**Background**

A firm that hires out survey equipment needs a hand-thrown, fixed-wing, twin-motor drone for mapping farmland and quarries. Customers carry it by car, rig it in a field and fly parallel photo lines. Many are new to it. Units come back scraped and dented, and must go out again the next day.

**Goals**

- Carry the firm's 0.5 kg camera looking straight down: body 110 x 65 x 36 mm, lens 60 mm in diameter and 36 mm long.
- Take other payloads up to 1 kg and 130 x 105 x 105 mm, held at 6 g.
- Survey at about 17 m/s for 1.85 hours, drawing 190 W, on the firm's 22.2 V, 16 Ah pack (195 x 77 x 65 mm, 1.95 kg).
- Weigh 5.2 kg at take-off with the camera.
- Be thrown by one person.
- Land on its belly on grass or stubble without harm to the lens.
- Come down by parachute in an emergency, even after the supply to the flight controls has failed.
- Let a damaged wing or tail panel be exchanged by itself.

**Constraints**

- 2,000 aircraft a year.
- Span under 2.2 m; no piece over 1.2 m long when taken apart.
- Wings and tail go on and come off without tools.
- Manoeuvres to 3.8 g, with a factor of 1.5 to failure, at full payload.
- Dry-weather flying.
- A middle-priced product: cost matters, but so do days lost to repair.
- The maker is a foam-moulding shop that also does small plastics and flat cutting. Its foam comes out at 150 g/L and no lighter, and each moulding must leave its tool in straight pulls.

## Design

Positions are in mm: x forward from the wing's leading edge, y from the centre line, z up from the ground.

## What the brief loads and limits

The pack and camera weigh 2.45 kg. With motors, servos, parachute and electronics, the bought units reach about 3.5 kg. That leaves 1.7 kg for airframe and wiring, which is hard in 150 g/L foam. I estimate 5.9 kg with the camera and 6.4 kg with full payload, and size the structure for 6.4 kg.

- Wing: 6.4 x 9.81 x 3.8 x 1.5 / 2 = 179 N a side.
- Payload: 1 kg at 6 g, about 60 N.

## Layout

**1. Foam shell, hard parts only where loads enter.** A built-up or laminated airframe would be lighter, but needs skilled repair and hand work on 2,000 a year. Moulded foam dents and can be glued. Solid wings would weigh 1.3 kg the pair before nacelles (4.4 L each), so I core them to 4 mm skins over cells. Fuselage walls are 4.8 mm between 10 mm ribs.

**2. Motors ahead of the wing.** Pushers would keep the propellers away from stones, but move about 0.36 kg aft by some 350 mm. That shifts the balance 21 mm. It lies near x = -83 with the pack forward, and I estimate the neutral point near -126, so about half of the margin would go.

**3. An upright V-tail.** A conventional tail needs three surfaces and a third joint. Two panels, about 105° apart, do both jobs and stand clear of stubble.

**4. Span 1,960 mm in two panels.** A one-piece wing breaks the 1.2 m limit. The area is 0.48 m², and the fuselage, 1,070 mm long, is the longest piece.

## Getting wing loads across a foam fuselage

**5. One carbon tube straight through.** The main joiner is 12 x 9 mm and 564 mm long. It slides into a 14 x 12.2 mm spar in each wing. A 12 x 10 mm outer spar is bonded 69 mm into the same bore and runs to y = 823. An 8 mm rear joiner holds the wing's angle.

Lift of 179 N about 0.44 m out puts some 68 N m on the joiner at the side plates, 62 mm out. Over a section modulus of 116 mm³ that is about 580 MPa, before the wing's own weight relieves it. With relief I estimate 430 MPa, to be proved by a static test.

**6. A plywood box round the payload.** Nylon sockets carry the joiners in sleeves bonded into 3 mm side plates. Two 2 mm frames and a deck close the box. Foam alone would crush at the sleeves.

**7. Tail spars of 8 and 6 mm.** They enter sleeves by 36 and 27 mm, and 6 mm plywood formers tie left to right. At 25 m/s a panel makes about 19 N, 160 mm out. If the front spar takes it all: 3.0 N m / 34 mm³ = 88 MPa.

## Rigging without tools, swapping one panel

**8. A sprung catch and a blind-mating plug at each root.** Screws get lost in a field. The hook drops behind the socket's plate as the panel goes home, and a thumb button frees it. The button lies 0.3 mm under the skin, so a carrying hand does not press it. The tubes take bending; the catch only stops withdrawal.

## Drives and control

**9. Direct drive, 13 x 8 inch propellers.** The 380 rpm/V motors need 0.40 N m and 17 A each at full throttle, 377 W against a peak rating of 450 W. They are rated for 240 W continuously, so full throttle is for launch and short climbs. On a fresh pack the autopilot holds the total to 38 A, but at 25.2 V that allows each nearly 38 x 25.2 / 2 = 479 W, so the limit must come down to about 35 A (2 x 450 / 25.2). I estimate 22 N of standing thrust each. Pitch speed is 7,300 rpm x 0.203 m = 24.7 m/s, above the 17 m/s survey speed. The blades clear the fuselage by about 19 mm.

The motor sits on an aluminium mount and a 6 mm plywood firewall. Air passes through both, over the controller and under the spar, and leaves by slots under the wing.

**10. One servo for all five jobs.** It gives 0.12 N m continuously and 0.36 N m at stall. A 16 mm arm on a 21 mm horn raises this to 0.16 and 0.47 N m at the surface near neutral, and a little more at the ends of travel. A stalled servo can bring the neck of the nylon horn to about 50 MPa, a weak spot: moist nylon yields near there, so the neck must be widened. An aileron at 25 m/s needs about 383 Pa x 0.015 m² x 0.042 m x 0.35 = 0.08 N m. Pinned nylon hinges keep the flexing out of the foam.

## Camera, pack and parachute

**11. The camera leaves through the belly.** It stands on a 3 mm plywood tray, glued to the belly hatch and held by two M4 thumb screws 196 mm apart. At 60 N in the middle, the section beside the 50 mm lens hole sees 2,940 N mm / 69 mm³ = 43 MPa. The face grain must run lengthwise. The lens guard lies 20 mm above the ground.

**12. The pack sets the balance.** Four loose 10 mm stops go behind or ahead of it. Each one moved shifts the balance about 3 mm (1.95 kg x 10 mm / 5.9 kg).

**13. The parachute hatch is held by a servo arm.** The arm turns 90° from over the keeper. The pilot chute's spring and the airflow then throw the hatch back onto the spine. A diode feeds this servo from the 5 V rail when the 6 V rail is dead. A second diode, in the servo's 6 V feed, keeps that current from the other servos. Loss of the pack would kill both rails, so a standby battery of 7.4 V, 300 mAh and 20 g keeps up the 5 V rail through a second converter on the power board. The electronics draw 5 W and the stalled servo 5 W more, so when full it lasts about 2.2 Wh / 10 W = 0.22 h, less the converter's losses. The autopilot must be set not to arm when this battery is below 7.6 V, where about 40% of the charge is left, or 0.4 x 0.22 h = 0.09 h. It must open the latch for a lost pack only while armed and above 10 m/s of airspeed, so that pulling the plug on the ground does not throw the parachute. Speed over the ground would not do: against 8 m/s of wind it is only 17 - 8 = 9 m/s. The bridle's four legs loop round the wing sockets' sleeves, so they pull on the joiners and not on foam.

## Wiring

The pack's plug is the hard disconnect for the motors. The standby battery beside the pack has its own plug, pulled after the pack's, and lifts out to be charged. A power board in front of the payload box measures current and fuses each wing, the servo regulator and the 5 V converter. A servo board gives each servo its own resettable fuse. The compass has a shelf far aft, and its hatch snaps shut without magnets. The logger's antenna stands on the spine, and the radio's aerial is in the ventral fin.

## Making it at 2,000 a year

- **Foam mouldings:** the volume pays for tools. Draft is mostly 0.7 to 1.5°, and 3° on most hatches and covers. The fuselage parts on its centre plane. Wing cells and spar channels open downward under glued covers; only the motor bay needs a slide.
- **Nylon fittings, catches, horns:** injection moulded, with walls of 1.3 to 1.6 mm on ribs and sockets. Socket bores are drilled to size.
- **Plywood:** laser cut, with tabs and slots that locate the box.
- **Stops, autopilot pad, servo covers:** die cut from sheet.
- **Motor mounts and spinners:** aluminium, laser cut and turned.
- **Pushrods, catch springs:** stainless wire. The power and servo boards are our own, in FR4.
- **Bought:** carbon tubes, motors, propellers, servos, hinges, connectors, electronics, parachute.

## Assembly and service

1. Build the plywood box with both boards, and glue it into the left half.
2. Add formers, stiffeners, leads and hoses; close the right half.
3. Bond the sockets, the wings' with the joiners in place, so that their bores set in line.
4. Glue spars and root rib into each panel, lay its leads and close the cover. Then fit servo, surface and drive.
5. Fit cushion, electronics, camera, parachute, both batteries and hatches; push the panels home, then add propellers and spinners.

The panels' servos and the nacelle covers sit on peelable adhesive, so servos and motor controllers can be changed.

## Check against the brief

- **Take-off mass 5.2 kg:** missed, estimated 5.9 kg. This is the price of the 150 g/L foam; will the buyer accept it?
- **190 W and 1.85 h:** missed. I estimate 10 A in cruise, 222 W, so 16 Ah / 10 A = 1.6 h at best. Will the buyer accept that? A pack for 1.85 h would need more than 1.85 h x 10 A = 18.5 Ah and weigh at least 0.3 kg more (1.95 kg x 2.5 / 16), which takes the full-payload mass past the 6.4 kg the structure is sized for.
- **17 m/s:** to be tested; pitch speed leaves room.
- **Payload 1 kg at 6 g:** not shown yet. Birch plywood bears some 60 MPa along the grain, but the edge of the lens hole raises the tray's 43 MPa. The plywood's grade has to be set, and the tray tested together with the glued rails that hold its screws.
- **Payload size:** met for room; the box is 122 mm wide and 119 mm high inside, with 170 mm between frames less 11 mm for the servo board and the screw ends opposite. The camera's pad, taped to the tray, must come off first, as 45.5 + 105 mm would be too high. With the tray, the largest payload measures up to 2 x (105 + 108) = 426 mm round, too much for the camera's 350 mm straps, so two of 500 mm must be packed with the aircraft; the model doesn't have them yet.
- **Camera and pack:** met; both fit. The camera's body has 159 x 122 x 73 mm above its pad, and the pack 235 x 94 x 67 mm, less 10 mm for each loose stop.
- **Span and longest piece:** met, 1,960 of 2,200 mm and 1,070 of 1,200 mm.
- **No tools; single panel exchange:** met; a thumb on its catch frees each of the four panels, and its plug parts with it.
- **Out again the next day:** open. Panels are swapped at once, but the time to glue a damaged fuselage has to be tried.
- **3.8 g x 1.5:** to be tested.
- **Hand throw:** missed as yet. Thrust is 0.70 of weight at 6.4 kg, and stall is near 13 m/s, so the throw must be firm. Running motors would turn the blades close to the thrower's hands, so the autopilot must start them only 0.2 s after the push of the throw has ended, and only if the aircraft still moves at over 6 m/s over the ground. It is then 0.2 s x 6 m/s = 1.2 m clear of the hand. The height lost before 13 m/s has to be worked out, and may ask for more wing; the throw is then to be tested.
- **Belly landing:** lens protection to be tested. Propeller tips pass only 5 mm above the ground, so a blade left upright can strike: the propellers must fold, or the controllers park them level. The ventral fin, 3.5 mm up, touches first in a nose-high landing; its foam is to be tested for that.
- **Parachute:** to be tested, both the opening and the feed from the 5 V rail when the 6 V rail is dead. Loss of the pack is covered by calculation: the standby battery lasts about 0.09 h even from 7.6 V, and the latch needs 90° / 460° a second = 0.2 s. This too is to be tested, with the pack unplugged.
- **2,000 a year:** tooled mouldings and cut sheet suit it; output to be tested.
- **Straight pulls:** met but for the compass hatch's 1 mm snap bead, which must spring out of its tool; the wing's motor bay and the horn's screw hole take a slide each. The bead must become a separate strip, glued into a notch in the hatch, and the shape of both has to be worked out.
- **Dry weather:** met; vents and hatches are unsealed, so it must stay out of rain.
- **Cost:** not costed; parts and tools have to be priced before release.

## Height lost in the throw, a bead caught in its tool

The model that follows has no wing area added for the throw, and its compass hatch has the bead moulded on. The autopilot's settings for the motors' current, arming, launch and a lost pack are still to be written, and a way to fold or park the propellers has to be chosen. The wing's tools wait until the height lost is worked out, the compass hatch's tool waits for the glued strip, and the horn's for its wider neck. The buyer's two answers, the open tests and the pricing hold up the release.

design.py (build123d, millimetres) builds the pieces and their assembly, and ends with product, the parts list, where each made piece names the folder of its shop programs. Its other words: bodies: what moves as one, the first standing still; joins: how the copies of a body hold; joints: a tree, each at 0 in the pose drawn; stops: copies that meet at the end of a range; loops: pins that close a linkage; springs: their two ends; cables: drawn only; order: each copy with the way it comes from, and how far; show: about six seconds of the product at work; carries: the load of its use; yearly: how many are made in a year; spec: the ratings, loads, sizes and flows of such a product; drives: what moves each axis; tools: tool points with their payload; balances: it walks, flies, swims or balances. Part 1 of 3:

FILE: design.py
"""Twin-motor V-tail survey aircraft of moulded foam. x is forward from the wing's leading edge, y to its left, z up from the cushion."""
import math
from functools import cache

from build123d import *


GLUE = 0.1  # bond line
SEAM = 0.2  # gap round a hatch
DRAFT = 1.5  # foam
PLUG_DRAFT = 3  # hatches and covers, and their recesses
PLY, MID_PLY, THICK_PLY = 2, 3, 6
PAD = 3  # foam pad under the autopilot
SMALL_PILOT, SMALL_CLEAR = 1.7, 2.4  # for tapping screws 2.2
PILOT, CLEAR = 2.2, 3.2  # for tapping screws 2.9
LOCK_WASHER = (6, 0.5)  # diameter, thickness

# Fuselage. Rows: x, half width, bottom, top, height of the widest line, fullness above and below it
FUSELAGE = [
    (-794, 4, 113, 121, 117, 2, 2), (-790, 11.5, 106, 129, 118, 2, 2), (-779, 16, 102, 136, 119, 2.1, 2.1),
    (-750, 20, 96, 143, 119.5, 2.2, 2.2), (-700, 26, 87, 150, 118.5, 2.3, 2.4), (-600, 39.5, 67, 158.5, 114, 2.3, 2.6),
    (-500, 53.5, 46.5, 166, 109, 2.3, 2.7), (-400, 68, 28, 172.5, 104, 2.3, 2.8), (-300, 79.5, 14.5, 176.5, 100, 2.5, 3.1),
    (-200, 85, 8, 179.5, 96.5, 2.7, 3.3), (-100, 88, 7, 182, 93, 2.9, 3.3), (0, 89, 7.5, 181.5, 87, 3.05, 3.3),
    (70, 88.5, 8, 174, 79, 2.9, 3.1), (140, 83, 9, 157, 69, 2.6, 2.9), (200, 69, 12, 130.5, 59, 2.3, 2.6),
    (240, 51, 18.5, 101.5, 52.5, 2.1, 2.2), (263, 31.5, 28, 78.5, 49.5, 2, 2.1), (273, 15.5, 37.5, 62, 48.5, 2, 2),
    (276, 3, 46, 50.5, 48, 2, 2)]
WALL = 10  # at the ribs, seams and grooves
PANEL = 4.8  # between them: a full wall of this foam would be too heavy
FIN = [(x, half, low, top, top - 15, 2, 3.6) for x, half, low, top in (
    (-772, 5, 94, 118), (-759, 5.6, 75, 117), (-746, 6.1, 52, 116), (-736, 6.5, 28, 115), (-724, 7, 11, 114), (-705, 7.5, 4, 112),
    (-680, 8, 3.5, 108), (-655, 8, 8, 104), (-600, 8, 23, 94), (-550, 7, 34, 84), (-500, 5, 43, 76), (-465, 2, 47, 72))]
FIN_STEP = (-544, 92)  # x, z of the step above the fin's front end
INLET, INLET_SIZE, INLET_YAW, INLET_D = (210, 66.5, 44), (42, 14), -22, 4
STATIC_AT, STATIC_D, STATIC_L = (-575, 43, 107), 5, 12  # a flush static port on each side
OUTLET = (-300, -270, 4)  # slot in the belly for the cooling air: rear x, front x, half width
DIMPLE_D, DIMPLE_DEEP, DIMPLES = 14, 1.5, (-537, -381, -343)
FINGER_DENT_X = 141
# Bays in side view
MAIN_BAY = [(-347, 0), (-247, 0), (-247, 28.5), (213.5, 28.5), (213.5, 97), (194, 98), (-26, 149), (-39, 152), (-44, 156), (-200, 156), (-222, 145), (-347, 145)]
REAR_BAYS = [[(-552, 0), (-340, 0), (-340, 128), (-362, 128), (-362, 149), (-504, 141), (-504, 190), (-552, 190)], [(-604, 0), (-566, 0), (-566, 190), (-654, 190)]]
THIN_PANELS = [[(-35, 29), (180, 29), (180, 96), (-35, 146)], [(223, 34), (252, 34), (252, 125), (223, 125)], [(-207, 34), (-49, 34), (-49, 120), (-207, 120)],
               [(-336, 0), (-248, 0), (-248, 32), (-221, 32), (-221, 140), (-336, 140)],
               [(-548, 74), (-437, 50), (-437, 0), (-356, 0), (-356, 121), (-449, 121), (-449, 137), (-548, 137)], [(-626, 90), (-570, 79), (-570, 144), (-638, 139)],
               [(-711, 93), (-652, 93), (-664, 141), (-721, 137)], [(-772, 98), (-732, 98), (-742, 135), (-772, 135)]]
KEEL_CELLS = [(-9, 121, 52), (129, 167, 44), (175, 203, 30)]  # between the ribs that bear the battery floor: rear x, front x, half width
HOSE_WAY, WIRE_WAY, AERIAL_CELL = (206, 228, 44, 53, 45), (-670, -540, 103, 119, 9), (-702, -682, 16, 102, 2.4)  # x, x, z, z, half width
KEYS, KEY_D, KEY_H = [(261, 62), (-559, 85), (-559, 136), (-355.5, 140), (-660, 40), (-783, 119)], 6, 4
STIFFENERS, STIFFENER_D, STIFFENER_L = [((-505, 160), -4.3), ((-445, 41.5), 11)], 4, 230  # front end, slope
# Hatches: x and half width from the magnets, bead or hinge to the tongue, seat height at both ends, corner radius
BATTERY_HATCH = (((-34, 62), (70, 70), (140, 64), (192, 54)), 158, 106, 14)
EQUIPMENT_HATCH = (((-216, 54), (-51, 54)), 162, 162, 2)
PARACHUTE_HATCH = (((-354, 52), (-218.5, 54)), 152, 152, 2)
COMPASS_HATCH = (((-372, 44), (-492, 34)), 156, 149, 14)
ON_MAGNETS = (BATTERY_HATCH, EQUIPMENT_HATCH)
LIFT_OFF = (*ON_MAGNETS, COMPASS_HATCH)
LEDGE, END_LEDGE, RIM, TONGUE_L, TONGUE_W, TONGUE_T = 6, 11, 8, 7, 36, 6
MAGNET_D, MAGNET_H, MAGNET_INSET = 6, 3, (6, 20)
BEAD_L, BEAD_D, BEAD_Z, BEAD_DEEP = 44, 8, 6, 1  # the compass hatch snaps in with a moulded bead, so that no magnet lies near the compass
SWING_RELIEF, SWING_RELIEF_H = 2, 15  # the parachute hatch's front face falls back at its foot, to swing clear of its recess
FINGER_HOLES, FINGER_D = [(16, 57, 142), (-400, 35.5, 154)], 20  # x, y of the floor, z: blind, and under the rim of the battery and compass hatches
# The belly cushion is a block that reaches up to the battery floor, and the camera hatch carries it on aft
CUSHION, CUSHION_DRAFT, CUSHION_BLOCK = (-6, 120, 36), 20, (0, 114, 33)  # rear x, front x, half width
CUSHION_CELLS, CUSHION_WALL = [(6, 28), (34, 56), (62, 82), (88, 108)], 6
CAMERA_HATCH, CAMERA_SOLE, CAMERA_CELLS = [(-216, 50), (-199, 61), (-40, 61)], (-210, -46, 42), (35, 70, 37)
CELL_FLOOR = 7
ANTENNA_X, BOSS_Z, BOSS_D, BOSS_FOOT_D = -145, 187, 46, 86
ANTENNA_D, ANTENNA_H, ANTENNA_BASE_D, ANTENNA_BASE_H, ANTENNA_STEM = 22, 40, 25, 5, 17
SMA_D, SMA_PITCH, SMA_L = 6.35, 0.706, 7  # SMA socket, 1/4-36

# Plywood structure and what it carries
PAYLOAD_Z = (20.5, 139.5)  # between them a payload of 150 x 120 x 119 goes in from below
FRONT_FRAME, REAR_FRAME, FRAME_Z, FRAME_R = (-43, 81, 32), (-215, 77.5, 36), (PAYLOAD_Z[0], 158), 38  # rear face, half width, top radius
SIDE_Y, SIDE_TAB = 61, (124, 142)
SIDE_PLATE = [(-213, 121), (-192, 121), (-178, 131), (-104, 131), (-84, 121), (-43, 121), (-43, 152), (-60, 162), (-90, 162), (-110, 150), (-213, 150)]
DECK_X, DECK_L, DECK_Z, DECK_TAB = -139, 82, PAYLOAD_Z[1], (14, 32)
CAMERA_X, CAMERA_Z, CAMERA, LENS_D, LENS_L, CAMERA_PAD, CAMERA_STRAP = -128, 66, (110, 65, 36), 60, 36, (77, 70, 33), 45
TRAY, TRAY_R, TRAY_Z, TRAY_SCREW = [(22, 48), (58, 41), (82, 16), (107, 13)], 6, PAYLOAD_Z[0] - MID_PLY, 98  # from the lens axis, half width
RAIL, THUMB_WELL, BLIND_NUT = (25, 84), (110, 22), (15, 1.1, 5.3)  # the nut: flange, its thickness, barrel
WINDOW_D, WINDOW_FLARE, GLASS_D, GLASS_T = 50, 28, 58, 2
BATTERY, FLOOR_Z, BATTERY_ROOM = (195, 77, 65), 27, (214, 47.5, 96)  # the room's front x, half width and top: it takes 22 Ah, 205 x 92 x 65
BATTERY_FLOOR = [(-41, 63), (104, 62), (150, 55), (190, 48), (BATTERY_ROOM[0], 42)]  # x, half width
STOP, STOP_TONGUE, STOPS, FIXED_STOPS = (48, 22, 10), 24, 6, 2  # each loose stop that is moved ahead of the pack sets the balance 3 mm aft
BATTERY_X = FRONT_FRAME[0] + PLY + STOPS * STOP[2] + BATTERY[0] / 2
REAR_FLOOR, REAR_FLOOR_Z = [(-443, 53), (-393, 60)], 128
FLOOR_TAB = (20, 40)
STRAP_X, STRAP_W, STRAP_T = (45, 148), 20, 1.2
WELL, WELL_Z, WELL_WALL, WELL_DRAFT, PARACHUTE = (-350, -245, 48), (57, 151), 4, 1, (92, 82, 88)  # rear x, front x, half width at its mouth
BRIDLE_T, BRIDLE_Y, BRIDLE_X = 1, 55.1, -275  # the bridle leaves the well here, and lies in the hatches' side seams
BRIDLE_SEAM = [(-286, 150.9), (-262, 150.9), (-236, 162), (-205, 162), (-205, 152), (-60, 152), (-60, 200), (-286, 200)]
LATCH_X, LATCH_Z, LATCH_PLATE, LATCH_TAB, KEEPER, KEEPER_PLAY = -234, 157, (-18, 34), (-12, 28), (-263, -245, 49), 0.6
FORMERS, FORMER_HOLE = [(29, -10, 35, 20), (19, -7, 29, 16)], 9  # across the tail cone, from where the spars' axes meet: half width, bottom, top, corner radius
BOARD, BOARD_R, BOARD_Z, BOARD_HOLES, SPACER_H = (76, 56, 1.6), 2, 112, (30, 48), 3
SERVO_BOARD, SERVO_BOARD_Z, SERVO_BOARD_SCREWS = (62, 38, 1.6), 88, [(-14, -13.5), (14, -13.5)]
AUTOPILOT, LOGGER, RADIO, COMPASS = (76, 45, 16), (67.5, 51.5, 12.5), (63, 14.5, 39), (60, 60, 17)
REGULATOR, AIRSPEED, AERIAL = (55, 13, 33), (27.5, 15.1, 19.6), (10, 1, 79)
AUTOPILOT_Y, LOGGER_Y, COMPASS_X, BUTTON_AT, BUTTON_D = -28, 25, -418, (-232, 70.3, 96), 8
UNIT_Y, RADIO_X, REGULATOR_X, AIRSPEED_X, AERIAL_AT = 54.5, -2, 0, 85, (-692, AERIAL_CELL[4] - AERIAL[1] / 2, 17)  # beside the battery; the aerial stands in the fin
PORTS = (-16.5, -5.5, 5.5, 16.5)  # across each end of the autopilot
STANDBY, STANDBY_AT = (45, 12, 17), (79, 53.5)  # a small battery beside the large one; it lifts out through the same hatch
PITOT_Z, PITOT = 48.2, (3, 1.6, 40)  # flush in the tip of the nose: diameter, bore, length

# Wing and tail. Rows: span station, leading and trailing edge x, their heights
WING = [
    (100, 1, -285, 141, 124), (150, 1, -285, 141, 124), (220, 1, -283, 140.5, 124), (300, 0.5, -279, 140, 124), (385, -2.5, -274, 139, 125),
    (467, -7, -268, 138.5, 127), (560, -12.5, -260.5, 138.5, 130.5), (650, -18, -253, 139, 134), (740, -23.5, -245.5, 140, 137.5),
    (815, -30, -239.5, 141, 140), (865, -39.5, -235.5, 142.5, 142), (900, -51, -233, 144, 144), (925, -64.5, -231.5, 146, 147.5),
    (945, -81, -231, 148, 151.5), (960, -99, -231.5, 150, 155.5), (971, -122, -232.5, 152, 159), (976.5, -150, -233, 154, 161),
    (980, -184, -233, 157, 162)]
TAIL = [(v, le, te, 0, 0) for v, le, te in (
    (0, 0, -220), (60, -16, -222), (124, -33, -224), (188, -50, -226), (248, -66, -228), (288, -77, -229.3), (310, -87, -230),
    (325, -99, -230.3), (339, -119, -230.5), (351, -151, -230.3), (359, -180, -229), (364, -202, -224))]
CLARK_Y = ((0.16, 0.30, 0.23, 0.23), (0.14, 0.02, 0.06, 0.04))  # Bernstein weights of the upper and lower surface
SYMMETRIC = ((0.15, 0.14, 0.13, 0.11),) * 2
TRAILING_EDGE = 2.6
ROOT_Y = WING[0][0]
TAIL_ROOT, TAIL_DIHEDRAL, TAIL_TOE = (-597, 46, 146), 37.3, 9
MOTOR_Y, MOTOR_Z = 262, 169
NACELLE = [(x, half, low, top, mid, full, 2) for x, half, low, top, mid, full in (
    (-158, 4, 136, 147, 141, 2), (-125, 18, 125, 166, 141, 2), (-90, 31, 117, 181.5, 141, 2), (-50, 40, 112, 194.5, 141, 2.1),
    (-12, 43, 112, 202, 141, 2.2), (14, 41.5, 115.5, 203.5, 143, 2.25), (32, 36.5, 122.5, 202.5, 153, 2.2), (46, 31.5, 133, 199.5, 164, 2.05),
    (53, 28, 141, 197, 169, 2))]
NACELLE_BLEND, MOUTH_D = 10, 50
SKIN = 4  # of a panel over its cells, and of its cover: a solid panel of this foam would be too heavy
SPAR_COVER = [(-19, 137), (-22, 420), (-47, 800), (-66, 892), (-194, 892), (-205, 460), (-232, 440), (-240, 122), (-65, 122), (-55, 137)]
TAIL_COVER, TAIL_COVER_T = [(-22, 27), (-94, 300), (-185, 300), (-161, 27)], 4.5
# Cells: span from, span to, and the rear and front x at each
WING_CELLS = [
    (142, 225, -63, -25, -63, -26), (299, 378, -63, -27, -63, -28), (384, 455, -64.5, -28, -64.5, -31), (461, 560, -64.5, -31, -64.5, -37), (566, 665, -64.5, -38, -64.5, -44),
    (671, 770, -64.5, -45, -64.5, -51), (128, 216, -195, -87, -195, -87), (128, 216, -231, -213, -230, -213), (222, 284, -229, -87, -228, -87), (290, 370, -227, -87, -225, -87),
    (376, 434, -225, -85.5, -224, -85.5), (440, 508, -194, -85.5, -193, -85.5), (514, 560, -112, -85.5, -112, -85.5), (566, 648, -191, -85.5, -189, -85.5),
    (654, 736, -189, -85.5, -187, -85.5), (742, 823, -187, -85.5, -185, -85.5), (829, 885, -185, -60, -185, -71)]
TAIL_CELLS = [(34, 70, -48, -30, -48, -39), (84, 140, -129, -64, -129, -64), (145, 215, -129, -59, -129, -78), (220, 294, -129, -79, -129, -98), (84, 185, -154, -143, -162, -143),
              (190, 294, -163, -143, -172, -143)]
NACELLE_ROOM, NACELLE_WALL = [(-62, 30), (-8, 31), (5.5, 25)], 5.5  # x, half width
UNDERSIDE = 132
NACELLE_COVER = (-64, 19, 34, 132)  # rear x, front x, half width, seat height
WIRE_X, WIRE_Z = -125, 143
CONTROLLER_X, CONTROLLER_Z, CONTROLLER = -38, 120, (50, 32, 11)  # inside the nacelle, on its cover
DUCT, DUCT_ROOF = (-98, -60, 13, 124), 142  # air and leads pass under the spar: rear x, front x, half width, floor
DUCT_SLOTS = (-122, -103, 5, 10)  # its outlet: rear x, front x, width, pitch
FIREWALL_X, FIREWALL_R, MOUNT_T, MOUNT_R, MOUNT_SCREW_R, MOUNT_SINK_D = 4, 30, 3.04, 24.5, 20.6, 6.8
MOTOR_D, MOTOR_L, MOTOR_HOLES = 35, 42, [(9.5, 0), (-9.5, 0), (0, 12.5), (0, -12.5)]  # M3 on the 19 x 25 motor cross
LEAD_R, ADAPTER_L, HUB_D, HUB_H, STUD_D, STUD_L = 21, 12, 26, 13, 6, 22
VENT_R, VENT_D, SHAFT_HOLE = 12, 6, 8  # air passes the motor's base, the mount and the firewall
PROPELLER_ANGLE = -16
PROPELLER_PITCH = 203.2  # 8 inch: on 380 KV and 22.2 V it stands at 7,300 rpm, 0.40 N m, 17 A and 22 N
BLADE = [(9, 13, 2.4), (24, 15, 1.6), (45, 21, 1.1), (70, 24, 0.9), (100, 22, 0.8), (130, 17.5, 0.75), (152, 13, 0.75), (161, 10, 0.75), (164, 5, 0.9)]  # radius, chord, thickness against Clark Y
SPINNER_L, SPINNER_THREAD, SPINNER_DRILLED, TOMMY_D, TOMMY_Z, TOMMY_DEEP = 19, 11, 13, 3, 4.5, 6
TOMMY_HOLES = [((0, s * HUB_D / 2, TOMMY_Z), (0, -s, 0), TOMMY_D, TOMMY_DEEP) for s in (-1, 1)]  # opposite, for balance
# Carbon tubes: x, z, diameter, bore, length
MAIN_JOINER, REAR_JOINER = (-75, 147, 12, 9, 564), (-204, 136, 8, 6, 423)
MAIN_SPAR, REAR_SPAR = (*MAIN_JOINER[:2], 14, 12.2, 250), (*REAR_JOINER[:2], 10, 8.2, 110)
OUTER_SPAR, SPAR_LAP = (*MAIN_JOINER[:2], 12, 10, 540), 69  # bonded so far into the main spar; at 3.8 g x 1.5 it bears 280 MPa, the joiner 430
TAIL_FRONT_SPAR, TAIL_REAR_SPAR, TAIL_STUBS = (-56, 0, 8, 6, 160), (-136, 0, 6, 4, 328), (36, 27)

# Panel roots
PLATE, SHELL = 1.6, 1.3
# The flange of each socket, which is bonded to the fuselage, seen along the span
WING_FLANGE = [(-304, 124.5), (-245, 140.5), (-190, 153.5), (-137, 162), (-97, 165), (-55, 163), (-20, 156), (-3, 149.5), (5, 142), (7, 133.5), (3, 125.5), (-8, 122),
               (-40, 120.5), (-97, 119.5), (-200, 115.5), (-304, 109.5)]
TAIL_FLANGE = [(-188, 7.5), (-155, 10.5), (-117, 14), (-66, 17.5), (-31, 17.5), (-8, 13), (4, 5), (7, -1.5), (1, -8.5), (-18, -13), (-54, -16), (-102, -15.5), (-153, -12), (-188, -8)]
WING_ROOT = dict(row=(0, *WING[0][1:]), foil=CLARK_Y, rib_end=-224, skirt=18, nose=0, socket_end=1, foot=(-40, 1.5, -313, 140.5, 117.5), flange=WING_FLANGE, eye=(3, 134.5),
                 glue_holes=(-45, -171), recess=0, catch=(-42, -1, 3), well=20.5, plug=(WIRE_X, WIRE_Z, 26, 36), tubes=(MAIN_JOINER, REAR_JOINER), spars=(MAIN_SPAR, REAR_SPAR), sleeves=(52, 52))
TAIL_FITTING = dict(row=TAIL[0], foil=SYMMETRIC, rib_end=-162, skirt=12.5, nose=15, socket_end=0.84, foot=(-27, 0, -221, 0, 0), flange=TAIL_FLANGE, eye=(3.5, -2.5),
                    glue_holes=(), recess=10, catch=(-81, 1, 0), well=24.5, plug=(-110, 0, 11, 21), tubes=(TAIL_FRONT_SPAR, TAIL_REAR_SPAR), spars=(TAIL_FRONT_SPAR, TAIL_REAR_SPAR), sleeves=TAIL_STUBS)
FLARE, EYE_D, GLUE_HOLE_D, GLUE_HOLE_Y, RECESS_DEEP = 1.3, 2.5, 3, 4.5, 1.5
SLEEVE_TAPER, SLEEVE_PLAY = 1.1, 0.1
GATE_AHEAD, GATE_DRILL = 8, 3  # a socket's sprue is drilled out, so that no stub holds the rib off
TAB_W, TAB_L, BUTTON_W, BUTTON_L = 36, 18, 22, 7.5
BUTTON_T, BUTTON_SUNK = 2.6, 0.3  # under the skin, so that a carrying hand does not press it
CATCH_W, CATCH_PIVOT, CATCH_SWING, PIN_D, PIN_L = 10, (6, -9), 14, 2, 18
PIN_PLAY, BRIDGE_X, SHUT_OFF = 0.04, 7.1, 3  # outside BRIDGE_X each cheek arches over the pin, against the spring
CATCH_BEAM, BARB, HOOK_PLAY, CATCH_LEG_Y = (-8.3, -5.7), 1.2, 0.35, 9.5
SPRING_Z, SPRING_D, SPRING_WIRE, SPRING_COILS, SPRING_FREE = -15, 5.6, 0.8, 4, 9.3  # 11 N fitted: the button starts at 4 N and frees at 7
SPRING_FITTED = CATCH_LEG_Y - PLATE
PLUG_H, PLUG_BOSS, PLUG_EAR, PLUG_L = 8, 6, 1.5, 12

# Control surfaces: hinge x at both ends, the ends, the horn's station, hinge stations, pitch of the linkage, relief above the hinge
AILERON = dict(hinge=(-216.5, -207), ends=(467, 828), horn=523, points=(490, 645, 800), pitch=-0.1, relief=30, range=[-28, 22])
RUDDERVATOR = dict(hinge=(-168, -197), ends=(0.5, 323), horn=35, points=(62, 180, 295), pitch=-2.9, relief=58, range=[-20, 28])
SLOT, HINGE_DEPTH, HINGE_GAP, FIXED_BEVEL, MOVING_BEVEL = 2, 1.5, 0.2, 6, 25
HINGE_D, HINGE_L, KNUCKLE_R, HINGE_DROOP = 2.5, 15, 1.4, (8, 18.5)
# The parachute hatch folds right back; its pins lie so high that it lands on the spine at two thirds of its length, which spares them
HATCH_DROOP, HATCH_HINGE_Y, HATCH_PIN_RISE, HATCH_SWING = 45, (9, 18), 0.8, 182
HORN_X, HORN_PLATE, HORN_FLOORS, HORN_POST_D = -12.5, (12, 20, 1.5), (-9.3, -2.8), 5
HORN_R, ARM_R, ARM_T, LINK_L, LINK_HOLE = 21, 16, 1.6, 60, 2.15
SERVO, SERVO_SHAFT, SERVO_TOP, SERVO_EARS, SERVO_EAR_Z, SERVO_HOLES = (28.5, 13, 31.1), 6.5, 7, 40, (11, 13), 35
SERVO_MID = SERVO[0] / 2 - SERVO_SHAFT
SERVO_COVER, COVER_T = (42, 99, -9, 36), 1
SERVO_PLUG, SERVO_PLUG_AT = (4, 18, 9), (92.5, 10)  # under the servo's cover
ROD_D, ROD_WIRE, ROD_THREAD, CLEVIS_L, CLEVIS_W, CLEVIS_GRIP = 2, 1.8, 9, 18, 6, 6  # M2, rolled up from the thinner wire
ROD_L = LINK_L - 2 * (CLEVIS_L - CLEVIS_GRIP)


# ---------------------------------------------------------------- forms

def tan(degrees):
    return math.tan(math.radians(degrees))


def polar(r, degrees):
    return r * math.cos(math.radians(degrees)), r * math.sin(math.radians(degrees))


def brick(x0, x1, y0, y1, z0, z1):
    return Solid.make_box(x1 - x0, y1 - y0, z1 - z0, Plane((x0, y0, z0)))


def rod(a, b, d, d_end=None):
    """A cylinder or cone from a to b."""
    way = Vector(b) - Vector(a)
    at = Plane(Vector(a), z_dir=way)
    return Solid.make_cone(d / 2, d_end / 2, way.length, at) if d_end else Solid.make_cylinder(d / 2, way.length, at)


def drilled(at, along, d, depth):
    """A blind hole with its drill point."""
    side = Wire.make_polygon([(0, 0, 0), (d / 2, 0, 0), (d / 2, 0, depth), (0, 0, depth + 0.3 * d)])
    return Plane(at, z_dir=along) * Solid.revolve(Face(side), 360, Axis.Z)


def corners(a0, a1, b0, b1):
    return [(a0, b0), (a1, b0), (a1, b1), (a0, b1)]


def centred(rear, front, half):
    return corners(rear, front, -half, half)


def mirrored(half):
    return half + [(x, -y) for x, y in half[::-1]]


def outline(points, r=0.0, grow=0.0):
    """A polygon, moved outward by grow, with its corners rounded."""
    p = [Vector(q) for q in points]
    if sum(a.cross(b).Z for a, b in zip(p, p[1:] + p[:1])) < 0:
        p.reverse()
    out = [(b - a).normalized().cross(Vector(0, 0, 1)) for a, b in zip(p, p[1:] + p[:1])]
    face = Face(Wire.make_polygon([q + (out[k - 1] + out[k]) * (grow / (1 + out[k - 1].dot(out[k]))) for k, q in enumerate(p)]))
    return face.fillet_2d(r + grow, face.vertices()) if r else face


def pocket(points, r, floor, mouth, draft=DRAFT, grow=0.0):
    """A prism along z that has the outline at its floor and widens toward its mouth."""
    ends = [Pos(0, 0, z) * outline(points, 0, grow + tan(draft) * abs(z - floor)) for z in sorted((floor, mouth))]
    return Solid.make_loft([(end.fillet_2d(r + grow, end.vertices()) if r else end).outer_wire() for end in ends], ruled=True)


def side_pocket(points, r, floor, mouth=-1, draft=DRAFT, grow=0.0):
    """The same along y, with its outline in x and z."""
    return Plane.XZ * pocket(points, r, -floor, -mouth, draft, grow)


def spindle(at, length, d):
    """An oval dent."""
    side = Edge.make_ellipse(length / 2, d / 2, start_angle=0, end_angle=180)
    return at * Solid.revolve(Face(Wire([side, Edge.make_line(side @ 1, side @ 0)])), 360, Axis.X)


def largest(shape):
    return shape.solids().sort_by(SortBy.VOLUME)[-1]


def faired(rows, count):
    """The rows with count - 1 more between each two, on smooth curves."""
    steps = [math.dist(a[:3], b[:3]) for a, b in zip(rows, rows[1:])]
    rates = [[(v - u) / h for u, v in zip(a, b)] for a, b, h in zip(rows, rows[1:], steps)]
    slopes = [[(p * k + q * h) / (h + k) for p, q in zip(a, b)] for a, b, h, k in zip(rates, rates[1:], steps, steps[1:])]
    slopes = [[2 * p - q for p, q in zip(rates[0], slopes[0])], *slopes, [2 * p - q for p, q in zip(rates[-1], slopes[-1])]]
    return [tuple(a + (b - a) * t * t * (3 - 2 * t) + h * t * (1 - t) * (p * (1 - t) - q * t) for a, b, p, q in zip(rows[k], rows[k + 1], slopes[k], slopes[k + 1]))
            for k, h in enumerate(steps) for t in (i / count for i in range(count))] + [rows[-1]]


def row_at(rows, x):
    fine = faired(rows, 8)
    a, b = next((a, b) for a, b in zip(fine, fine[1:]) if b[0] >= x)
    return tuple(u + (v - u) * (x - a[0]) / (b[0] - a[0]) for u, v in zip(a, b))


def ring(row, count=32, swell=lambda x, z: 0):
    """A body's section: two half superellipses that meet at the widest line."""
    x, half, low, top, mid, above, below = row
    points = []
    for k in range(count):
        c, s = polar(1, 200 + 360 * k / count - 200 % (360 / count))
        high, n = (top - mid, above) if s > 0 else (mid - low, below)
        r = (abs(c) ** n + abs(s) ** n) ** (-1 / n)
        points.append(Vector(x, (half + swell(x, mid + high * r * s)) * r * c, mid + high * r * s))
    return Wire([Edge.make_spline(points, periodic=True, parameters=list(range(count + 1)))])


def foil_z(row, foil, x, side):
    """Height of an aerofoil's upper (1) or lower (-1) surface."""
    _, nose, tail, nose_z, tail_z = row
    t = max((nose - x) / (nose - tail), 0)
    weight = sum(w * math.comb(3, i) * t ** i * (1 - t) ** (3 - i) for i, w in enumerate(foil[side < 0]))
    return nose_z + (tail_z - nose_z) * t + side * (weight * math.sqrt(t) * (1 - t) * (nose - tail) + TRAILING_EDGE * t / 2)


def foil_point(row, foil, u, upto=1.0):
    """u runs from -1 at the lower trailing edge round the nose to 1."""
    x = row[1] + (row[2] - row[1]) * upto * u * u
    return Vector(x, row[0], foil_z(row, foil, x, 1 if u > 0 else -1))


def aerofoil(row, foil, grow=0.0, upto=1.0):
    points = []
    for k in range(-12, 13):
        along = foil_point(row, foil, k / 12 + 1e-3, upto) - foil_point(row, foil, k / 12 - 1e-3, upto)
        points.append(foil_point(row, foil, k / 12, upto) + Vector(along.Z, 0, -along.X).normalized() * grow)
    return Wire([Edge.make_spline(points, parameters=list(range(25))), Edge.make_line(points[-1], points[0])])


@cache
def fuselage_skin():
    return Solid.make_loft([ring(row) for row in faired(FUSELAGE, 4)])


def left_half(rows):
    sides = [ring(row).edge().split(Plane.XZ, Keep.BOTTOM).edge() for row in rows]
    *flats, skin = Solid.make_loft([Wire([side, Edge.make_line(side @ 1, side @ 0)]) for side in sides]).faces().sort_by(SortBy.AREA)
    return Solid(Shell([skin, *(Face(flat.outer_wire()) for flat in flats)]))


@cache
def fuselage_room(wall):
    rows = [row_at(FUSELAGE, x) for x in (*range(-780, 181, 30), 205, 226, 243, 255)]
    walls = [wall * (1 + max(x - 140, 0) / 250) for x, *_ in rows]  # measured square to the skin in the nose
    return Solid.make_loft([ring((x, half - w, low + w, top - w, *rest)) for (x, half, low, top, *rest), w in zip(rows, walls)])


@cache
def wing_skin():
    return Solid.make_loft([aerofoil(row, CLARK_Y) for row in faired(WING, 2)])


@cache
def tail_skin():
    return Solid.make_loft([aerofoil(row, SYMMETRIC) for row in faired(TAIL, 2)])


@cache
def wing_with_nacelle():
    row = row_at(WING, MOTOR_Y)
    section = [(p.X, p.Z) for p in (foil_point(row, CLARK_Y, k / 300) for k in range(-240, 241))]

    def blend(x, z):
        inside = x < row[1] and foil_z(row, CLARK_Y, x, -1) < z < foil_z(row, CLARK_Y, x, 1)
        gap = min(math.dist((x, z), p) for p in section) * (-1 if inside else 1)
        return 2 * NACELLE_BLEND / (1 + math.exp(gap / 4))

    nacelle = Solid.make_loft([Pos(0, MOTOR_Y) * ring(r, 56, blend) for r in faired(NACELLE, 4)])
    return largest(wing_skin().fuse(nacelle))


# ---------------------------------------------------------------- places

def place(origin, x_dir=(1, 0, 0), z_dir=(0, 0, 1)):
    return Plane(origin, x_dir, z_dir).location


def right(at):
    """The place on the right side of a piece that is symmetric about its own XZ plane."""
    p = Plane(at)
    return place(*(Vector(v.X, -v.Y, v.Z) for v in (p.origin, p.x_dir, p.z_dir)))


def both(*places):
    """Left and right in turn, so that odd copies are on the left."""
    return [p for at in places for p in (at, right(at))]


def spot(at, x=0.0, y=0.0, z=0.0):
    return (at * Pos(x, y, z)).position


def hinge_frame(rows, foil, surface):
    """On the hinge line at the horn: x forward, y outboard along the hinge."""
    (x0, x1), (y0, y1) = surface["hinge"], surface["ends"]
    line = [(x0 + (x1 - x0) * (y - y0) / (y1 - y0), y) for y in (surface["horn"], surface["points"][-1])]
    a, b = (Vector(x, y, foil_z(row_at(rows, y), foil, x, 1) - HINGE_DEPTH) for x, y in line)
    forward = (b - a).cross(Vector(0, 0, 1))
    return place(a, forward, forward.cross(b - a)) * Rot(0, -surface["pitch"], 0)


def catch_frame(root):
    """On the skin at the root: y outboard, z out of the panel."""
    x, side, tilt = root["catch"]
    return Pos(x, 0, foil_z(root["row"], root["foil"], x, side)) * Rot(0, -tilt if side > 0 else 180 - tilt, 0)


def hatch_frame(hatch):
    """On the seat at a hatch's magnets, bead or hinge, with x toward its other end."""
    rows, z0, z1, _ = hatch
    along = Vector(rows[-1][0] - rows[0][0], 0, z1 - z0)
    return place((rows[0][0], 0, z0), along, along.cross(Vector(0, along.X, 0)))


def hatch_plan(hatch, start=0.0):
    rows, z0, z1, _ = hatch
    run = rows[-1][0] - rows[0][0]
    return mirrored([(max((x - rows[0][0]) / run * math.hypot(run, z1 - z0), start), half) for x, half in rows])


def magnet_place(hatch):
    """The left one."""
    seat = hatch_frame(hatch)
    return seat * Pos(MAGNET_INSET[0], Plane(seat).y_dir.Y * (hatch[0][0][1] - MAGNET_INSET[1]))


def former_frame(tube):
    """Where the axes of a left and a right tail spar meet: x to the left, y up in their plane."""
    root, out = spot(TAIL_AT, tube[0]), Plane(TAIL_AT).y_dir
    return place(root - out * (root.Y / out.Y), (0, 1, 0), (out.Z, 0, -out.X)) * Pos(0, 0, -THICK_PLY / 2)


def hinge_places(frame, surface, moving):
    """Each half of a hinge point has its shank along its own x."""
    return [frame * Pos(0, y - surface["horn"]) * Rot(0, 180 - HINGE_DROOP[1] if moving else HINGE_DROOP[0], 0) for y in surface["points"]]


def hinge_holes(places):
    return [(spot(at, -2), Plane(at).x_dir, HINGE_D + GLUE, HINGE_L + 3) for at in places]


OUTBOARD, INBOARD, UPSIDE_DOWN = Rot(-90, 0, 0), Rot(90, 0, 0), Rot(180, 0, 0)  # turn a piece's z that way
WING_AT = Pos(0, ROOT_Y)
TAIL_AT = Pos(TAIL_ROOT) * Rot(TAIL_DIHEDRAL, 0, 0) * Rot(0, 0, TAIL_TOE)
AILERON_AT = hinge_frame(WING, CLARK_Y, AILERON)
RUDDERVATOR_AT = hinge_frame(TAIL, SYMMETRIC, RUDDERVATOR)
FIREWALL_AT = place((FIREWALL_X, MOTOR_Y, MOTOR_Z), (0, 0, -1), (1, 0, 0))
PITOT_AT = Pos(FUSELAGE[-1][0] - PITOT[2], 0, PITOT_Z) * Rot(0, 90, 0)
HATCH_HINGE_X = PARACHUTE_HATCH[0][0][0] - 1.2
HATCH_HINGE_AT = Pos(HATCH_HINGE_X, 0, row_at(FUSELAGE, HATCH_HINGE_X)[3] + HATCH_PIN_RISE)
HATCH_HINGES = [[HATCH_HINGE_AT * Pos(0, y) * Rot(0, a, 0) for y in HATCH_HINGE_Y] for a in (180 - HATCH_DROOP, HATCH_DROOP)]
CAMERA_ENDS = [Pos(CAMERA_X, 0) * Rot(0, 0, a) for a in (180, 0)]
BAY = (REAR_FRAME[0] + PLY, FRONT_FRAME[0])
RAIL_PLAN = corners(BAY[1] + PLY - CAMERA_X, BAY[1] + PLY - CAMERA_X + RAIL[0], -RAIL[1] / 2, RAIL[1] / 2)
LATCH_PLATE_Z = LATCH_Z - SERVO_EAR_Z[1] - THICK_PLY
KEEPER_Z = LATCH_Z - ARM_T / 2 - KEEPER_PLAY - MID_PLY
OUTER_SPAR_Y = ROOT_Y + PLATE + MAIN_SPAR[4] - SPAR_LAP
SERVO_Z = ARM_R - HORN_R
COVER_Z, SERVO_PLUG_Z = SERVO_Z - SERVO[1] / 2, SERVO_Z + (SERVO[1] - SERVO_PLUG[2]) / 2


def moulded(body, hollows, holes=()):
    """A moulding: its body, less what the core forms and what is drilled afterwards."""
    with BuildPart() as piece:
        add(body)
        for hollow in hollows:
            add(hollow, mode=Mode.SUBTRACT)
        if holes:
            add([drilled(*hole) for hole in holes], mode=Mode.SUBTRACT)
    return piece.part


def other_hand(left):
    with BuildPart() as piece:
        mirror(left, Plane.XZ)
    return piece.part


# ---------------------------------------------------------------- fuselage

def hatch_block(hatch, grow=0.0):
    """All that lies above a hatch's seat, with its tongue and bead."""
    plan = hatch_plan(hatch)
    block = pocket(plan, hatch[3], 0, 130 if hatch == BATTERY_HATCH else 60, PLUG_DRAFT, grow)
    if hatch in LIFT_OFF:
        end = max(plan)[0]
        block = block.fuse(pocket(centred(end - 12, end + TONGUE_L, TONGUE_W / 2), 4, TONGUE_T + 2 * grow, 0, 10, 4 * grow))
    if hatch == COMPASS_HATCH:
        bead_at = Pos(BEAD_D / 2 - BEAD_DEEP - BEAD_Z * tan(PLUG_DRAFT), 0, BEAD_Z) * Rot(0, 0, -90)
        block = block.fuse(spindle(bead_at, BEAD_L + 2 * grow, BEAD_D + 2 * grow))
    return hatch_frame(hatch) * block


def well_block(grow=0.0, top=WELL_Z[1]):
    """The parachute well, which widens toward its mouth."""
    return pocket(centred(*WELL), 14, WELL_Z[0] - grow, top, WELL_DRAFT, grow - (WELL_Z[1] - WELL_Z[0]) * tan(WELL_DRAFT))


def hatch_throat(hatch):
    if hatch == EQUIPMENT_HATCH:
        return side_pocket(BRIDLE_SEAM, 0, BRIDLE_Y + BRIDLE_T / 2 + GLUE, -2, 0)
    if hatch == PARACHUTE_HATCH:
        return well_block(GLUE, hatch[1] + 1).fuse(pocket(centred(WELL[1] - 14, LATCH_X + 9, WELL[2] - 2), 4, hatch[1] - 12, hatch[1] + 1, 0))
    return hatch_frame(hatch) * pocket(hatch_plan(hatch, END_LEDGE - LEDGE), hatch[3], -16, 1, 0, -LEDGE)


def camera_hatch_block(top, grow=0.0):
    return pocket(mirrored(CAMERA_HATCH), 5, top, -20, DRAFT, grow - (top - 30) * tan(DRAFT))


def cushion_block(grow=0.0):
    return pocket(centred(*CUSHION_BLOCK), 24, FLOOR_Z + 1, 1, DRAFT, grow)


def former_outline(former, grow=0.0):
    half, low, top, r = former
    return outline(corners(-half, half, low, top), r, grow)


def dimple(x):
    floor = row_at(FUSELAGE, x)[3] - DIMPLE_DEEP
    return rod((x, 0, floor), (x, 0, floor + 6), DIMPLE_D - 1, DIMPLE_D + 3)


def frame_outline(frame, grow=0.0):
    _, half, top_r = frame
    face = outline(corners(-half, half, *FRAME_Z), 0, grow)
    face = face.fillet_2d(top_r + grow, face.vertices().group_by(Axis.Y)[-1])
    return face.fillet_2d(FRAME_R + grow, face.vertices().group_by(Axis.Y)[0])


@cache
def fuselage_outside():
    with BuildPart() as half:
        loft([Face(ring(row)) for row in faired(FIN, 2)])
        split(bisect_by=Plane.XZ, keep=Keep.BOTTOM)
        add(left_half(faired(FUSELAGE, 4)))
        add(spindle(Pos(INLET) * Rot(0, 0, INLET_YAW), *INLET_SIZE), mode=Mode.SUBTRACT)
        add(spindle(Pos(FIN_STEP[0], 47.5, FIN_STEP[1]) * Rot(-5, 68, 0), 22, 4), mode=Mode.SUBTRACT)
    return half.part


@cache
def fuselage_bays():
    """All open to the centre plane."""
    bays = [largest(fuselage_room(WALL) & side_pocket(bay, 4, 95, draft=0.7)) for bay in (MAIN_BAY, *REAR_BAYS)]
    panels = [*(side_pocket(panel, 4, 95, draft=1) for panel in THIN_PANELS), *(side_pocket(corners(a, b, 0, FLOOR_Z + 6), 4, half, draft=1) for a, b, half in KEEL_CELLS)]
    front, half, top = BATTERY_ROOM
    ways = [side_pocket(corners(*way), 4, deep) for *way, deep in (HOSE_WAY, WIRE_WAY, AERIAL_CELL)]
    return [*bays, *(largest(fuselage_room(PANEL) & panel) for panel in panels), *ways, side_pocket(corners(front - 50, front + 0.5, FLOOR_Z + 1, top), 2, half, draft=0.7)]


@cache
def fuselage_openings():
    """Hatch openings, grooves and holes."""
    near = brick(-900, 400, -1, 200, -60, 300)
    grooves = [hatch_block(hatch).fuse(hatch_throat(hatch)) for hatch in (*LIFT_OFF, PARACHUTE_HATCH)]
    grooves += [camera_hatch_block(36), *(end * pocket(centred(80, *THUMB_WELL), 4, 30, -5) for end in CAMERA_ENDS), cushion_block(GLUE), pocket(centred(*OUTLET), 3, 30, 0, 0)]
    grooves += [Plane.YZ.offset(frame[0] - GLUE) * Solid.extrude(frame_outline(frame, GLUE), (0, 0, PLY + 2 * GLUE)) for frame in (FRONT_FRAME, REAR_FRAME)]
    grooves += [former_frame(tube) * Pos(0, 0, -GLUE) * Solid.extrude(former_outline(former, GLUE), (0, 0, THICK_PLY + 2 * GLUE)) for tube, former in zip(TAIL_FITTING["tubes"], FORMERS)]
    grooves += [pocket(mirrored(plan), 0, z - GLUE, z + PLY + GLUE, 0, 2 * GLUE) for plan, z in ((BATTERY_FLOOR, FLOOR_Z), (REAR_FLOOR, REAR_FLOOR_Z))]
    grooves += [end * pocket(RAIL_PLAN, 0, PAYLOAD_Z[0] - GLUE, FLOOR_Z + MID_PLY, 0, 2 * GLUE) for end in CAMERA_ENDS]
    grooves += [dimple(DIMPLES[0]), PITOT_AT * rod((0, 0, 0), (0, 0, PITOT[2] + 1), PITOT[0] + GLUE)]
    for (x, z), slope in STIFFENERS:
        grooves.append(Pos(x, 0, z) * Rot(0, slope, 0) * rod((1, 0, 0), (-STIFFENER_L - 1, 0, 0), STIFFENER_D + 2 * GLUE))
    hollows = [largest(groove & near) for groove in grooves]
    hollows.append(side_pocket(SIDE_PLATE, 0, SIDE_Y + MID_PLY + GLUE, BRIDLE_Y - 2, draft=0.7, grow=GLUE))
    hollows.append(side_pocket(corners(WIRE_X - 17, WIRE_X + 17, WIRE_Z - 15, WIRE_Z + 6), 4, 95, 50))
    holes = [(*tube[:2], sleeve_d(tube, long)) for tube, long in zip(WING_ROOT["tubes"], WING_ROOT["sleeves"])] + [(INLET[0] - 2, INLET[2] + 3, INLET_D)]
    hollows += [rod((x, 92, z), (x, 45, z), d, d + 0.8) for x, z, d in holes]
    return hollows + [Pos(STATIC_AT) * rod((0, 1, 0), (0, -STATIC_L, 0), STATIC_D + GLUE, STATIC_D + 0.4)]


def hatch_hinge_holes(places):
    return [(spot(at, -2), Plane(at).x_dir, 4.5, 4) for at in places] + hinge_holes(places)


def fuselage_holes():
    """Drilled in a jig: for the tail socket's sleeves and lead, the magnets and the hatch hinges."""
    inward = -Plane(TAIL_AT).y_dir
    holes = [(spot(TAIL_AT, x), inward, d + 2 * SHELL + 0.9, stub + 1) for (x, _, d, *_), stub in zip(TAIL_FITTING["tubes"], TAIL_STUBS)]
    x, _, _, ears = TAIL_FITTING["plug"]
    holes += [(spot(TAIL_AT, x), inward, 14, 24), (spot(TAIL_AT, x - ears / 2), inward, 8, 10)]
    holes += [(spot(magnet_place(hatch)), -Plane(hatch_frame(hatch)).z_dir, MAGNET_D + GLUE, MAGNET_H - 0.2) for hatch in ON_MAGNETS]
    return holes + hatch_hinge_holes(HATCH_HINGES[0])


def keys(grow=0.0):
    return [rod((x, 1, z), (x, -KEY_H - grow, z), KEY_D + 2 * grow, KEY_D - 1.5 + 2 * grow) for x, z in KEYS]


def side_holes():
    """For the arming button and for a finger, on the left only."""
    return [rod((x, 92, z), (x, y, z), d + (92 - y) * tan(DRAFT), d) for x, y, z, d in ((*BUTTON_AT, BUTTON_D), *((*hole, FINGER_D) for hole in FINGER_HOLES))]


def finger_bosses():
    """They close the finger holes toward the bays."""
    return [largest((fuselage_room(2) & rod((x, 92, z), (x, y - PANEL, z), FINGER_D + 2 * PANEL + 2, FINGER_D + 2 * PANEL)) - hatch_block(hatch))
            for (x, y, z), hatch in zip(FINGER_HOLES, (BATTERY_HATCH, COMPASS_HATCH))]


@cache
def fuselage_half():
    return moulded(fuselage_outside(), [*fuselage_bays(), *fuselage_openings()], fuselage_holes())


def make_fuselage_left():
    with BuildPart() as half:
        add(fuselage_half())
        add([*keys(), *finger_bosses()])
        add(side_holes(), mode=Mode.SUBTRACT)
    return half.part


def make_fuselage_right():
    with BuildPart() as half:
        mirror(fuselage_half(), Plane.XZ)
        add(keys(GLUE), mode=Mode.SUBTRACT)
    return half.part


def plug_piece(skin, block, hollows, dents, holes=()):
    """A hatch or cover: the part of a skin that lies in its recess, hollowed from behind and dented from outside."""
    with BuildPart() as piece:
        add(skin)
        add(block, mode=Mode.INTERSECT)
        for cut in (*hollows, *dents, *(drilled(*hole) for hole in holes)):
            add(cut, mode=Mode.SUBTRACT)
    return piece.part


def magnet_pockets(hatch):
    return [at * rod((0, 0, -1), (0, 0, MAGNET_H + GLUE), MAGNET_D + 0.3, MAGNET_D + GLUE) for at in both(magnet_place(hatch))]


def hatch_hollow(hatch, start=5):
    return largest(fuselage_room(PANEL) & hatch_frame(hatch) * pocket(hatch_plan(hatch, start), 18, 60, -1, 1, -RIM - 1))


def on_seat(hatch, dent):
    """The form of a sloping hatch, drawn on its own seat."""
    level = lambda shape: shape.transform_shape(Matrix(hatch_frame(hatch).inverse().wrapped.Transformation()))
    pockets = magnet_pockets(hatch) if hatch in ON_MAGNETS else []
    return level(fuselage_skin()), level(hatch_block(hatch, -SEAM)), [level(s) for s in (hatch_hollow(hatch), *pockets)], [level(dent)]


def battery_hatch_form():
    return on_seat(BATTERY_HATCH, spindle(Pos(FINGER_DENT_X, 0, row_at(FUSELAGE, FINGER_DENT_X)[3] + 2) * Rot(0, 19, 0) * Rot(90, 0, 0), 20, 9))


def equipment_hatch_form():
    with BuildPart() as skin:
        add(fuselage_skin())
        with BuildSketch(Plane((ANTENNA_X, 0, BOSS_Z), (1, 0, 0), (0, -1, 0))):
            with BuildLine():
                Polyline((BOSS_FOOT_D / 2, -12), (0, -12), (0, 0), (BOSS_D / 2, 0))
                RadiusArc((BOSS_D / 2, 0), (BOSS_FOOT_D / 2, -12), -28)
            make_face()
        revolve(axis=Axis((ANTENNA_X, 0, 0), (0, 0, 1)))
    stem = rod((ANTENNA_X, 0, EQUIPMENT_HATCH[1] - 1), (ANTENNA_X, 0, BOSS_Z + 1), 8.8, 8.1)
    return skin.part, hatch_block(EQUIPMENT_HATCH, -SEAM), [hatch_hollow(EQUIPMENT_HATCH) - rod((ANTENNA_X, 0, BOSS_Z - ANTENNA_STEM), (ANTENNA_X, 0, BOSS_Z), 22, 28), stem, *magnet_pockets(EQUIPMENT_HATCH)], []


def parachute_hatch_form():
    hollows = [hatch_hollow(PARACHUTE_HATCH, 10), pocket(centred(*KEEPER), 0, KEEPER_Z + MID_PLY + GLUE, PARACHUTE_HATCH[1] - 1, grow=GLUE)]
    (front, half), seat = PARACHUTE_HATCH[0][-1], PARACHUTE_HATCH[2]
    foot, top = front - SEAM - SWING_RELIEF, front + SWING_RELIEF_H * tan(PLUG_DRAFT)
    relief = side_pocket([(foot, seat - 1), (top, seat - 1), (top, seat + SWING_RELIEF_H)], 0, 2 * half, -2 * half, 0)
    return fuselage_skin(), largest(hatch_block(PARACHUTE_HATCH, -SEAM) - relief), hollows, [dimple(DIMPLES[2])], hatch_hinge_holes(both(*HATCH_HINGES[1]))


def compass_hatch_form():
    return on_seat(COMPASS_HATCH, dimple(DIMPLES[1]))


def tray_plan():
    return mirrored([(-x, half) for x, half in TRAY[::-1]] + TRAY)

def camera_hatch_form():
    """The belly under the camera, with its sole; the tray lies in its top."""
    skin = largest(fuselage_skin().fuse(pocket(centred(*CAMERA_SOLE), 20, 0, 16, CUSHION_DRAFT)))
    hollows = [Pos(CAMERA_X, 0) * pocket(tray_plan(), TRAY_R, TRAY_Z - GLUE, 30, grow=GLUE), *(end * pocket(centred(*CAMERA_CELLS), 2, CELL_FLOOR, 30) for end in CAMERA_ENDS)]
    window = rod((CAMERA_X, 0, TRAY_Z), (CAMERA_X, 0, -1), WINDOW_D, WINDOW_D + 2 * (TRAY_Z + 1) * tan(WINDOW_FLARE))
    return skin, camera_hatch_block(PAYLOAD_Z[0], -SEAM), hollows, [window]


def make_battery_hatch():
    return plug_piece(*battery_hatch_form())


def make_equipment_hatch():
    return plug_piece(*equipment_hatch_form())


def make_parachute_hatch():
    return plug_piece(*parachute_hatch_form())


def make_compass_hatch():
    return plug_piece(*compass_hatch_form())


def make_camera_hatch():
    return plug_piece(*camera_hatch_form())


def cushion_form():
    """Body and hollows; the rear battery strap passes through a notch in its top."""
    half = CUSHION_BLOCK[2]
    inner = pocket(centred(*CUSHION_BLOCK), 24, CELL_FLOOR - 1, 31, DRAFT, -CUSHION_WALL)
    cells = [largest(inner & pocket(centred(a, b, half), 0, CELL_FLOOR, 30)) for a, b in CUSHION_CELLS]
    notch = pocket(centred(STRAP_X[0] - STRAP_W / 2 - 0.5, STRAP_X[0] + STRAP_W / 2 + 0.5, half + 2), 0, FLOOR_Z - 3, 30)
    return pocket(centred(*CUSHION), 28, 0, FLOOR_Z - GLUE, CUSHION_DRAFT), [largest(fuselage_skin() - cushion_block()), *cells, notch]


def make_belly_cushion():
    return moulded(*cushion_form())


def parachute_well_form():
    return well_block(), [well_block(-WELL_WALL, WELL_Z[1] + 1)]


def make_parachute_well():
    return moulded(*parachute_well_form())


def camera_pad_form():
    """A collar round the lens, on which the camera's body stands."""
    (length, width, r), high = CAMERA_PAD, CAMERA_Z - PAYLOAD_Z[0]
    return pocket(centred(-length / 2, length / 2, width / 2), r, high, 0, 1), [rod((0, 0, high + 1), (0, 0, -1), LENS_D + 0.5, LENS_D + 2.2)]


def make_camera_pad():
    return moulded(*camera_pad_form())


# ---------------------------------------------------------------- wing and tail panels

def surface_gap(frame, surface):
    """What a panel leaves free for its control surface."""
    side = [(HINGE_GAP - 15 * tan(FIXED_BEVEL), 15), (HINGE_GAP + 30 * tan(FIXED_BEVEL), -30), (-75, -30), (-72, 15)]
    y0, y1 = surface["ends"]
    z = frame.position.Z
    return largest(frame * side_pocket(side, 0, 400, -100, 0) & pocket(corners(-400, 0, y0 - SLOT / 2, y1 + SLOT / 2), 0, z + 40, z - 40, 1, -0.6))


def surface_block(frame, surface):
    side = [(-HINGE_GAP, 0), (-HINGE_GAP - 30 * tan(MOVING_BEVEL), -30), (-75, -30), (-75, 15), (-HINGE_GAP - 15 * tan(surface["relief"]), 15)]
    y0, y1 = surface["ends"]
    return largest(frame * side_pocket(side, 0, 400, -100, 0) & brick(-400, 0, y0 + SLOT / 2, y1 - SLOT / 2, -100, 300))


def knuckle_notches(frame, surface):
    return [frame * Pos(0, y - surface["horn"]) * pocket(corners(-2, 2, -1.5, 1.5), 0, 4, -22, PLUG_DRAFT) for y in surface["points"]]


def surface_form(skin, frame, surface):
    """An aileron or ruddervator: body, hollows from below, drilled holes."""
    plate = corners(HORN_X - HORN_PLATE[0] / 2, HORN_X + HORN_PLATE[0] / 2, -HORN_PLATE[1] / 2, HORN_PLATE[1] / 2)
    with BuildPart() as body:
        add(skin)
        add(surface_block(frame, surface), mode=Mode.INTERSECT)
        add(frame * pocket(plate, 1, HORN_FLOORS[1], 5, 4, 0.2), mode=Mode.SUBTRACT)
    post = rod((HORN_X, 0, HORN_FLOORS[1] + 0.5), (HORN_X, 0, HORN_FLOORS[0] - 1), HORN_POST_D + GLUE, HORN_POST_D + 1.2)
    seat = corners(HORN_X - HORN_PLATE[0] / 2, 0, -HORN_PLATE[1] / 2, HORN_PLATE[1] / 2)
    hollows = [frame * pocket(seat, 0, HORN_FLOORS[0], -20, 4, 0.2), frame * post, *knuckle_notches(frame, surface)]
    return body.part, hollows, hinge_holes(hinge_places(frame, surface, True))


def servo_bay(frame):
    """Wells for a servo on its side, its ears, arm and lead, under a recess for the cover."""
    mid, top = LINK_L + SERVO_MID, SERVO_Z + SERVO[1] / 2 + GLUE
    wells = [corners(mid - SERVO[0] / 2, mid + SERVO[0] / 2, 2, SERVO[2]), corners(mid - SERVO_EARS / 2, mid + SERVO_EARS / 2, SERVO_EAR_Z[0] - 0.5, SERVO_EAR_Z[1] + 0.5),
             corners(LINK_L - 12, LINK_L + 18, -4, 3), corners(mid + 8, mid + 27, -5, SERVO[2] - 1)]
    bay = pocket(corners(*SERVO_COVER), 3, COVER_Z + GLUE / 2, -25, PLUG_DRAFT, 0.2).fuse(*(pocket(well, 0, top, -20, PLUG_DRAFT + 0.5, GLUE) for well in wells))
    return frame * largest(bay)


def channel(x, z, d, y0, y1):
    """A round-bottomed groove along y for a tube or wires, open below."""
    r, deep = d / 2 + GLUE, 36
    c, s = polar(r, DRAFT)
    wide = c + deep * tan(DRAFT)
    arc = Edge.make_three_point_arc((x - c, y0, z + s), (x, y0, z + r), (x + c, y0, z + s))
    sides = Wire.make_polygon([arc @ 1, (x + wide, y0, z + s - deep), (x - wide, y0, z + s - deep), arc @ 0], close=False)
    return Solid.extrude(Face(Wire([arc, *sides.edges()])), (0, y1 - y0, 0))


def skirt_plan(root):
    """A root rib seen from above."""
    x, skirt, end = root["catch"][0], root["skirt"], root["rib_end"]
    tab = [(x - TAB_W / 2 - 1, skirt), (x - TAB_W / 2, TAB_L), (x + TAB_W / 2, TAB_L), (x + TAB_W / 2 + 1, skirt)] if skirt < TAB_L else []
    nose = [(-root["nose"], skirt), (-4, PLATE + 0.5), (20, PLATE + 0.5)] if root["nose"] else [(20, skirt)]
    return [(end - 0.3, -5), (end, skirt), *tab, *nose, (20, -5)]


def root_step(root):
    """What the foam gives up to the rib's plate and skirt."""
    tongue = Solid.extrude(Face(aerofoil((PLATE + GLUE, *root["row"][1:]), root["foil"], -SHELL - GLUE, 0.9)), (0, 30, 0))
    return largest(pocket(skirt_plan(root), 0, -40, 200, 0, GLUE) - tongue)


def catch_wells(root):
    """Room for the catch, its cheeks and a thumb, open on the button's side."""
    end = TAB_L + BUTTON_L
    cheeks = pocket(corners(-PIN_L / 2, PIN_L / 2, -2, 12), 0, -root["well"], 6, 3.5)
    button = pocket(corners(-BUTTON_W / 2, BUTTON_W / 2, 5, end + 2.5), 2, -10, 7, 4)
    thumb = pocket(corners(-4, 4, end - 3, end + 3.5), 2, -4.5, 1.5, 40)
    return catch_frame(root) * largest(cheeks.fuse(button, thumb))


def root_hollows(root):
    """Room for the rib's collars and plug."""
    x, z, _, ears = root["plug"]
    collars = [channel(tx, tz, d + 2 * SHELL + 0.6, -2, 9) for tx, tz, d, *_ in root["spars"]]
    return [pocket(corners(x - ears / 2 - 4, x + ears / 2 + 4, -2, PLUG_L), 0, z + PLUG_H / 2 + 0.5, z - 30), *collars]


def cover_block(skin, plan, z, grow=0.0, thick=SKIN):
    """What lies under a cover's seat, one skin above the panel's underside."""
    return (pocket(plan, 6, z + 50, z - 60, PLUG_DRAFT, grow - 50 * tan(PLUG_DRAFT)) - Pos(0, 0, thick + grow) * skin).solids().sort_by(Axis.Z)[0]


def cells(skin, table, z):
    """Lightening cells, up to one skin under the panel's top."""
    walls = [pocket([(r0, a), (f0, a), (f1, b), (r1, b)], 3.5, z + 45, z - 25, DRAFT, -1) for a, b, r0, f0, r1, f1 in table]
    return Compound((Pos(0, 0, -SKIN) * skin & Compound(walls)).solids())


def nacelle_cover_block(grow=0.0, rise=0.0):
    x0, x1, half, z = NACELLE_COVER
    return pocket(corners(x0, x1, MOTOR_Y - half, MOTOR_Y + half), 4, z + grow + rise, 60, PLUG_DRAFT, grow - rise * tan(PLUG_DRAFT))


def nacelle_room():
    """Behind the firewall: the motor's air passes through it, over the controller."""
    rows = [row_at(NACELLE, x) for x in range(-70, 21, 15)]
    arch = Solid.make_loft([ring((x, half - NACELLE_WALL, 0, top - NACELLE_WALL, *rest)) for x, half, _, top, *rest in rows])
    return Pos(0, MOTOR_Y) * largest(arch & pocket(mirrored(NACELLE_ROOM), 4, 200, 120, DRAFT, -1))


def duct(rear, front, half, floor):
    return pocket(corners(rear, front, MOTOR_Y - half, MOTOR_Y + half), 2, floor, 140)


def motor_bay():
    return rod((FIREWALL_X + THICK_PLY + GLUE, MOTOR_Y, MOTOR_Z), (130, MOTOR_Y, MOTOR_Z), MOUTH_D, MOUTH_D + 3)
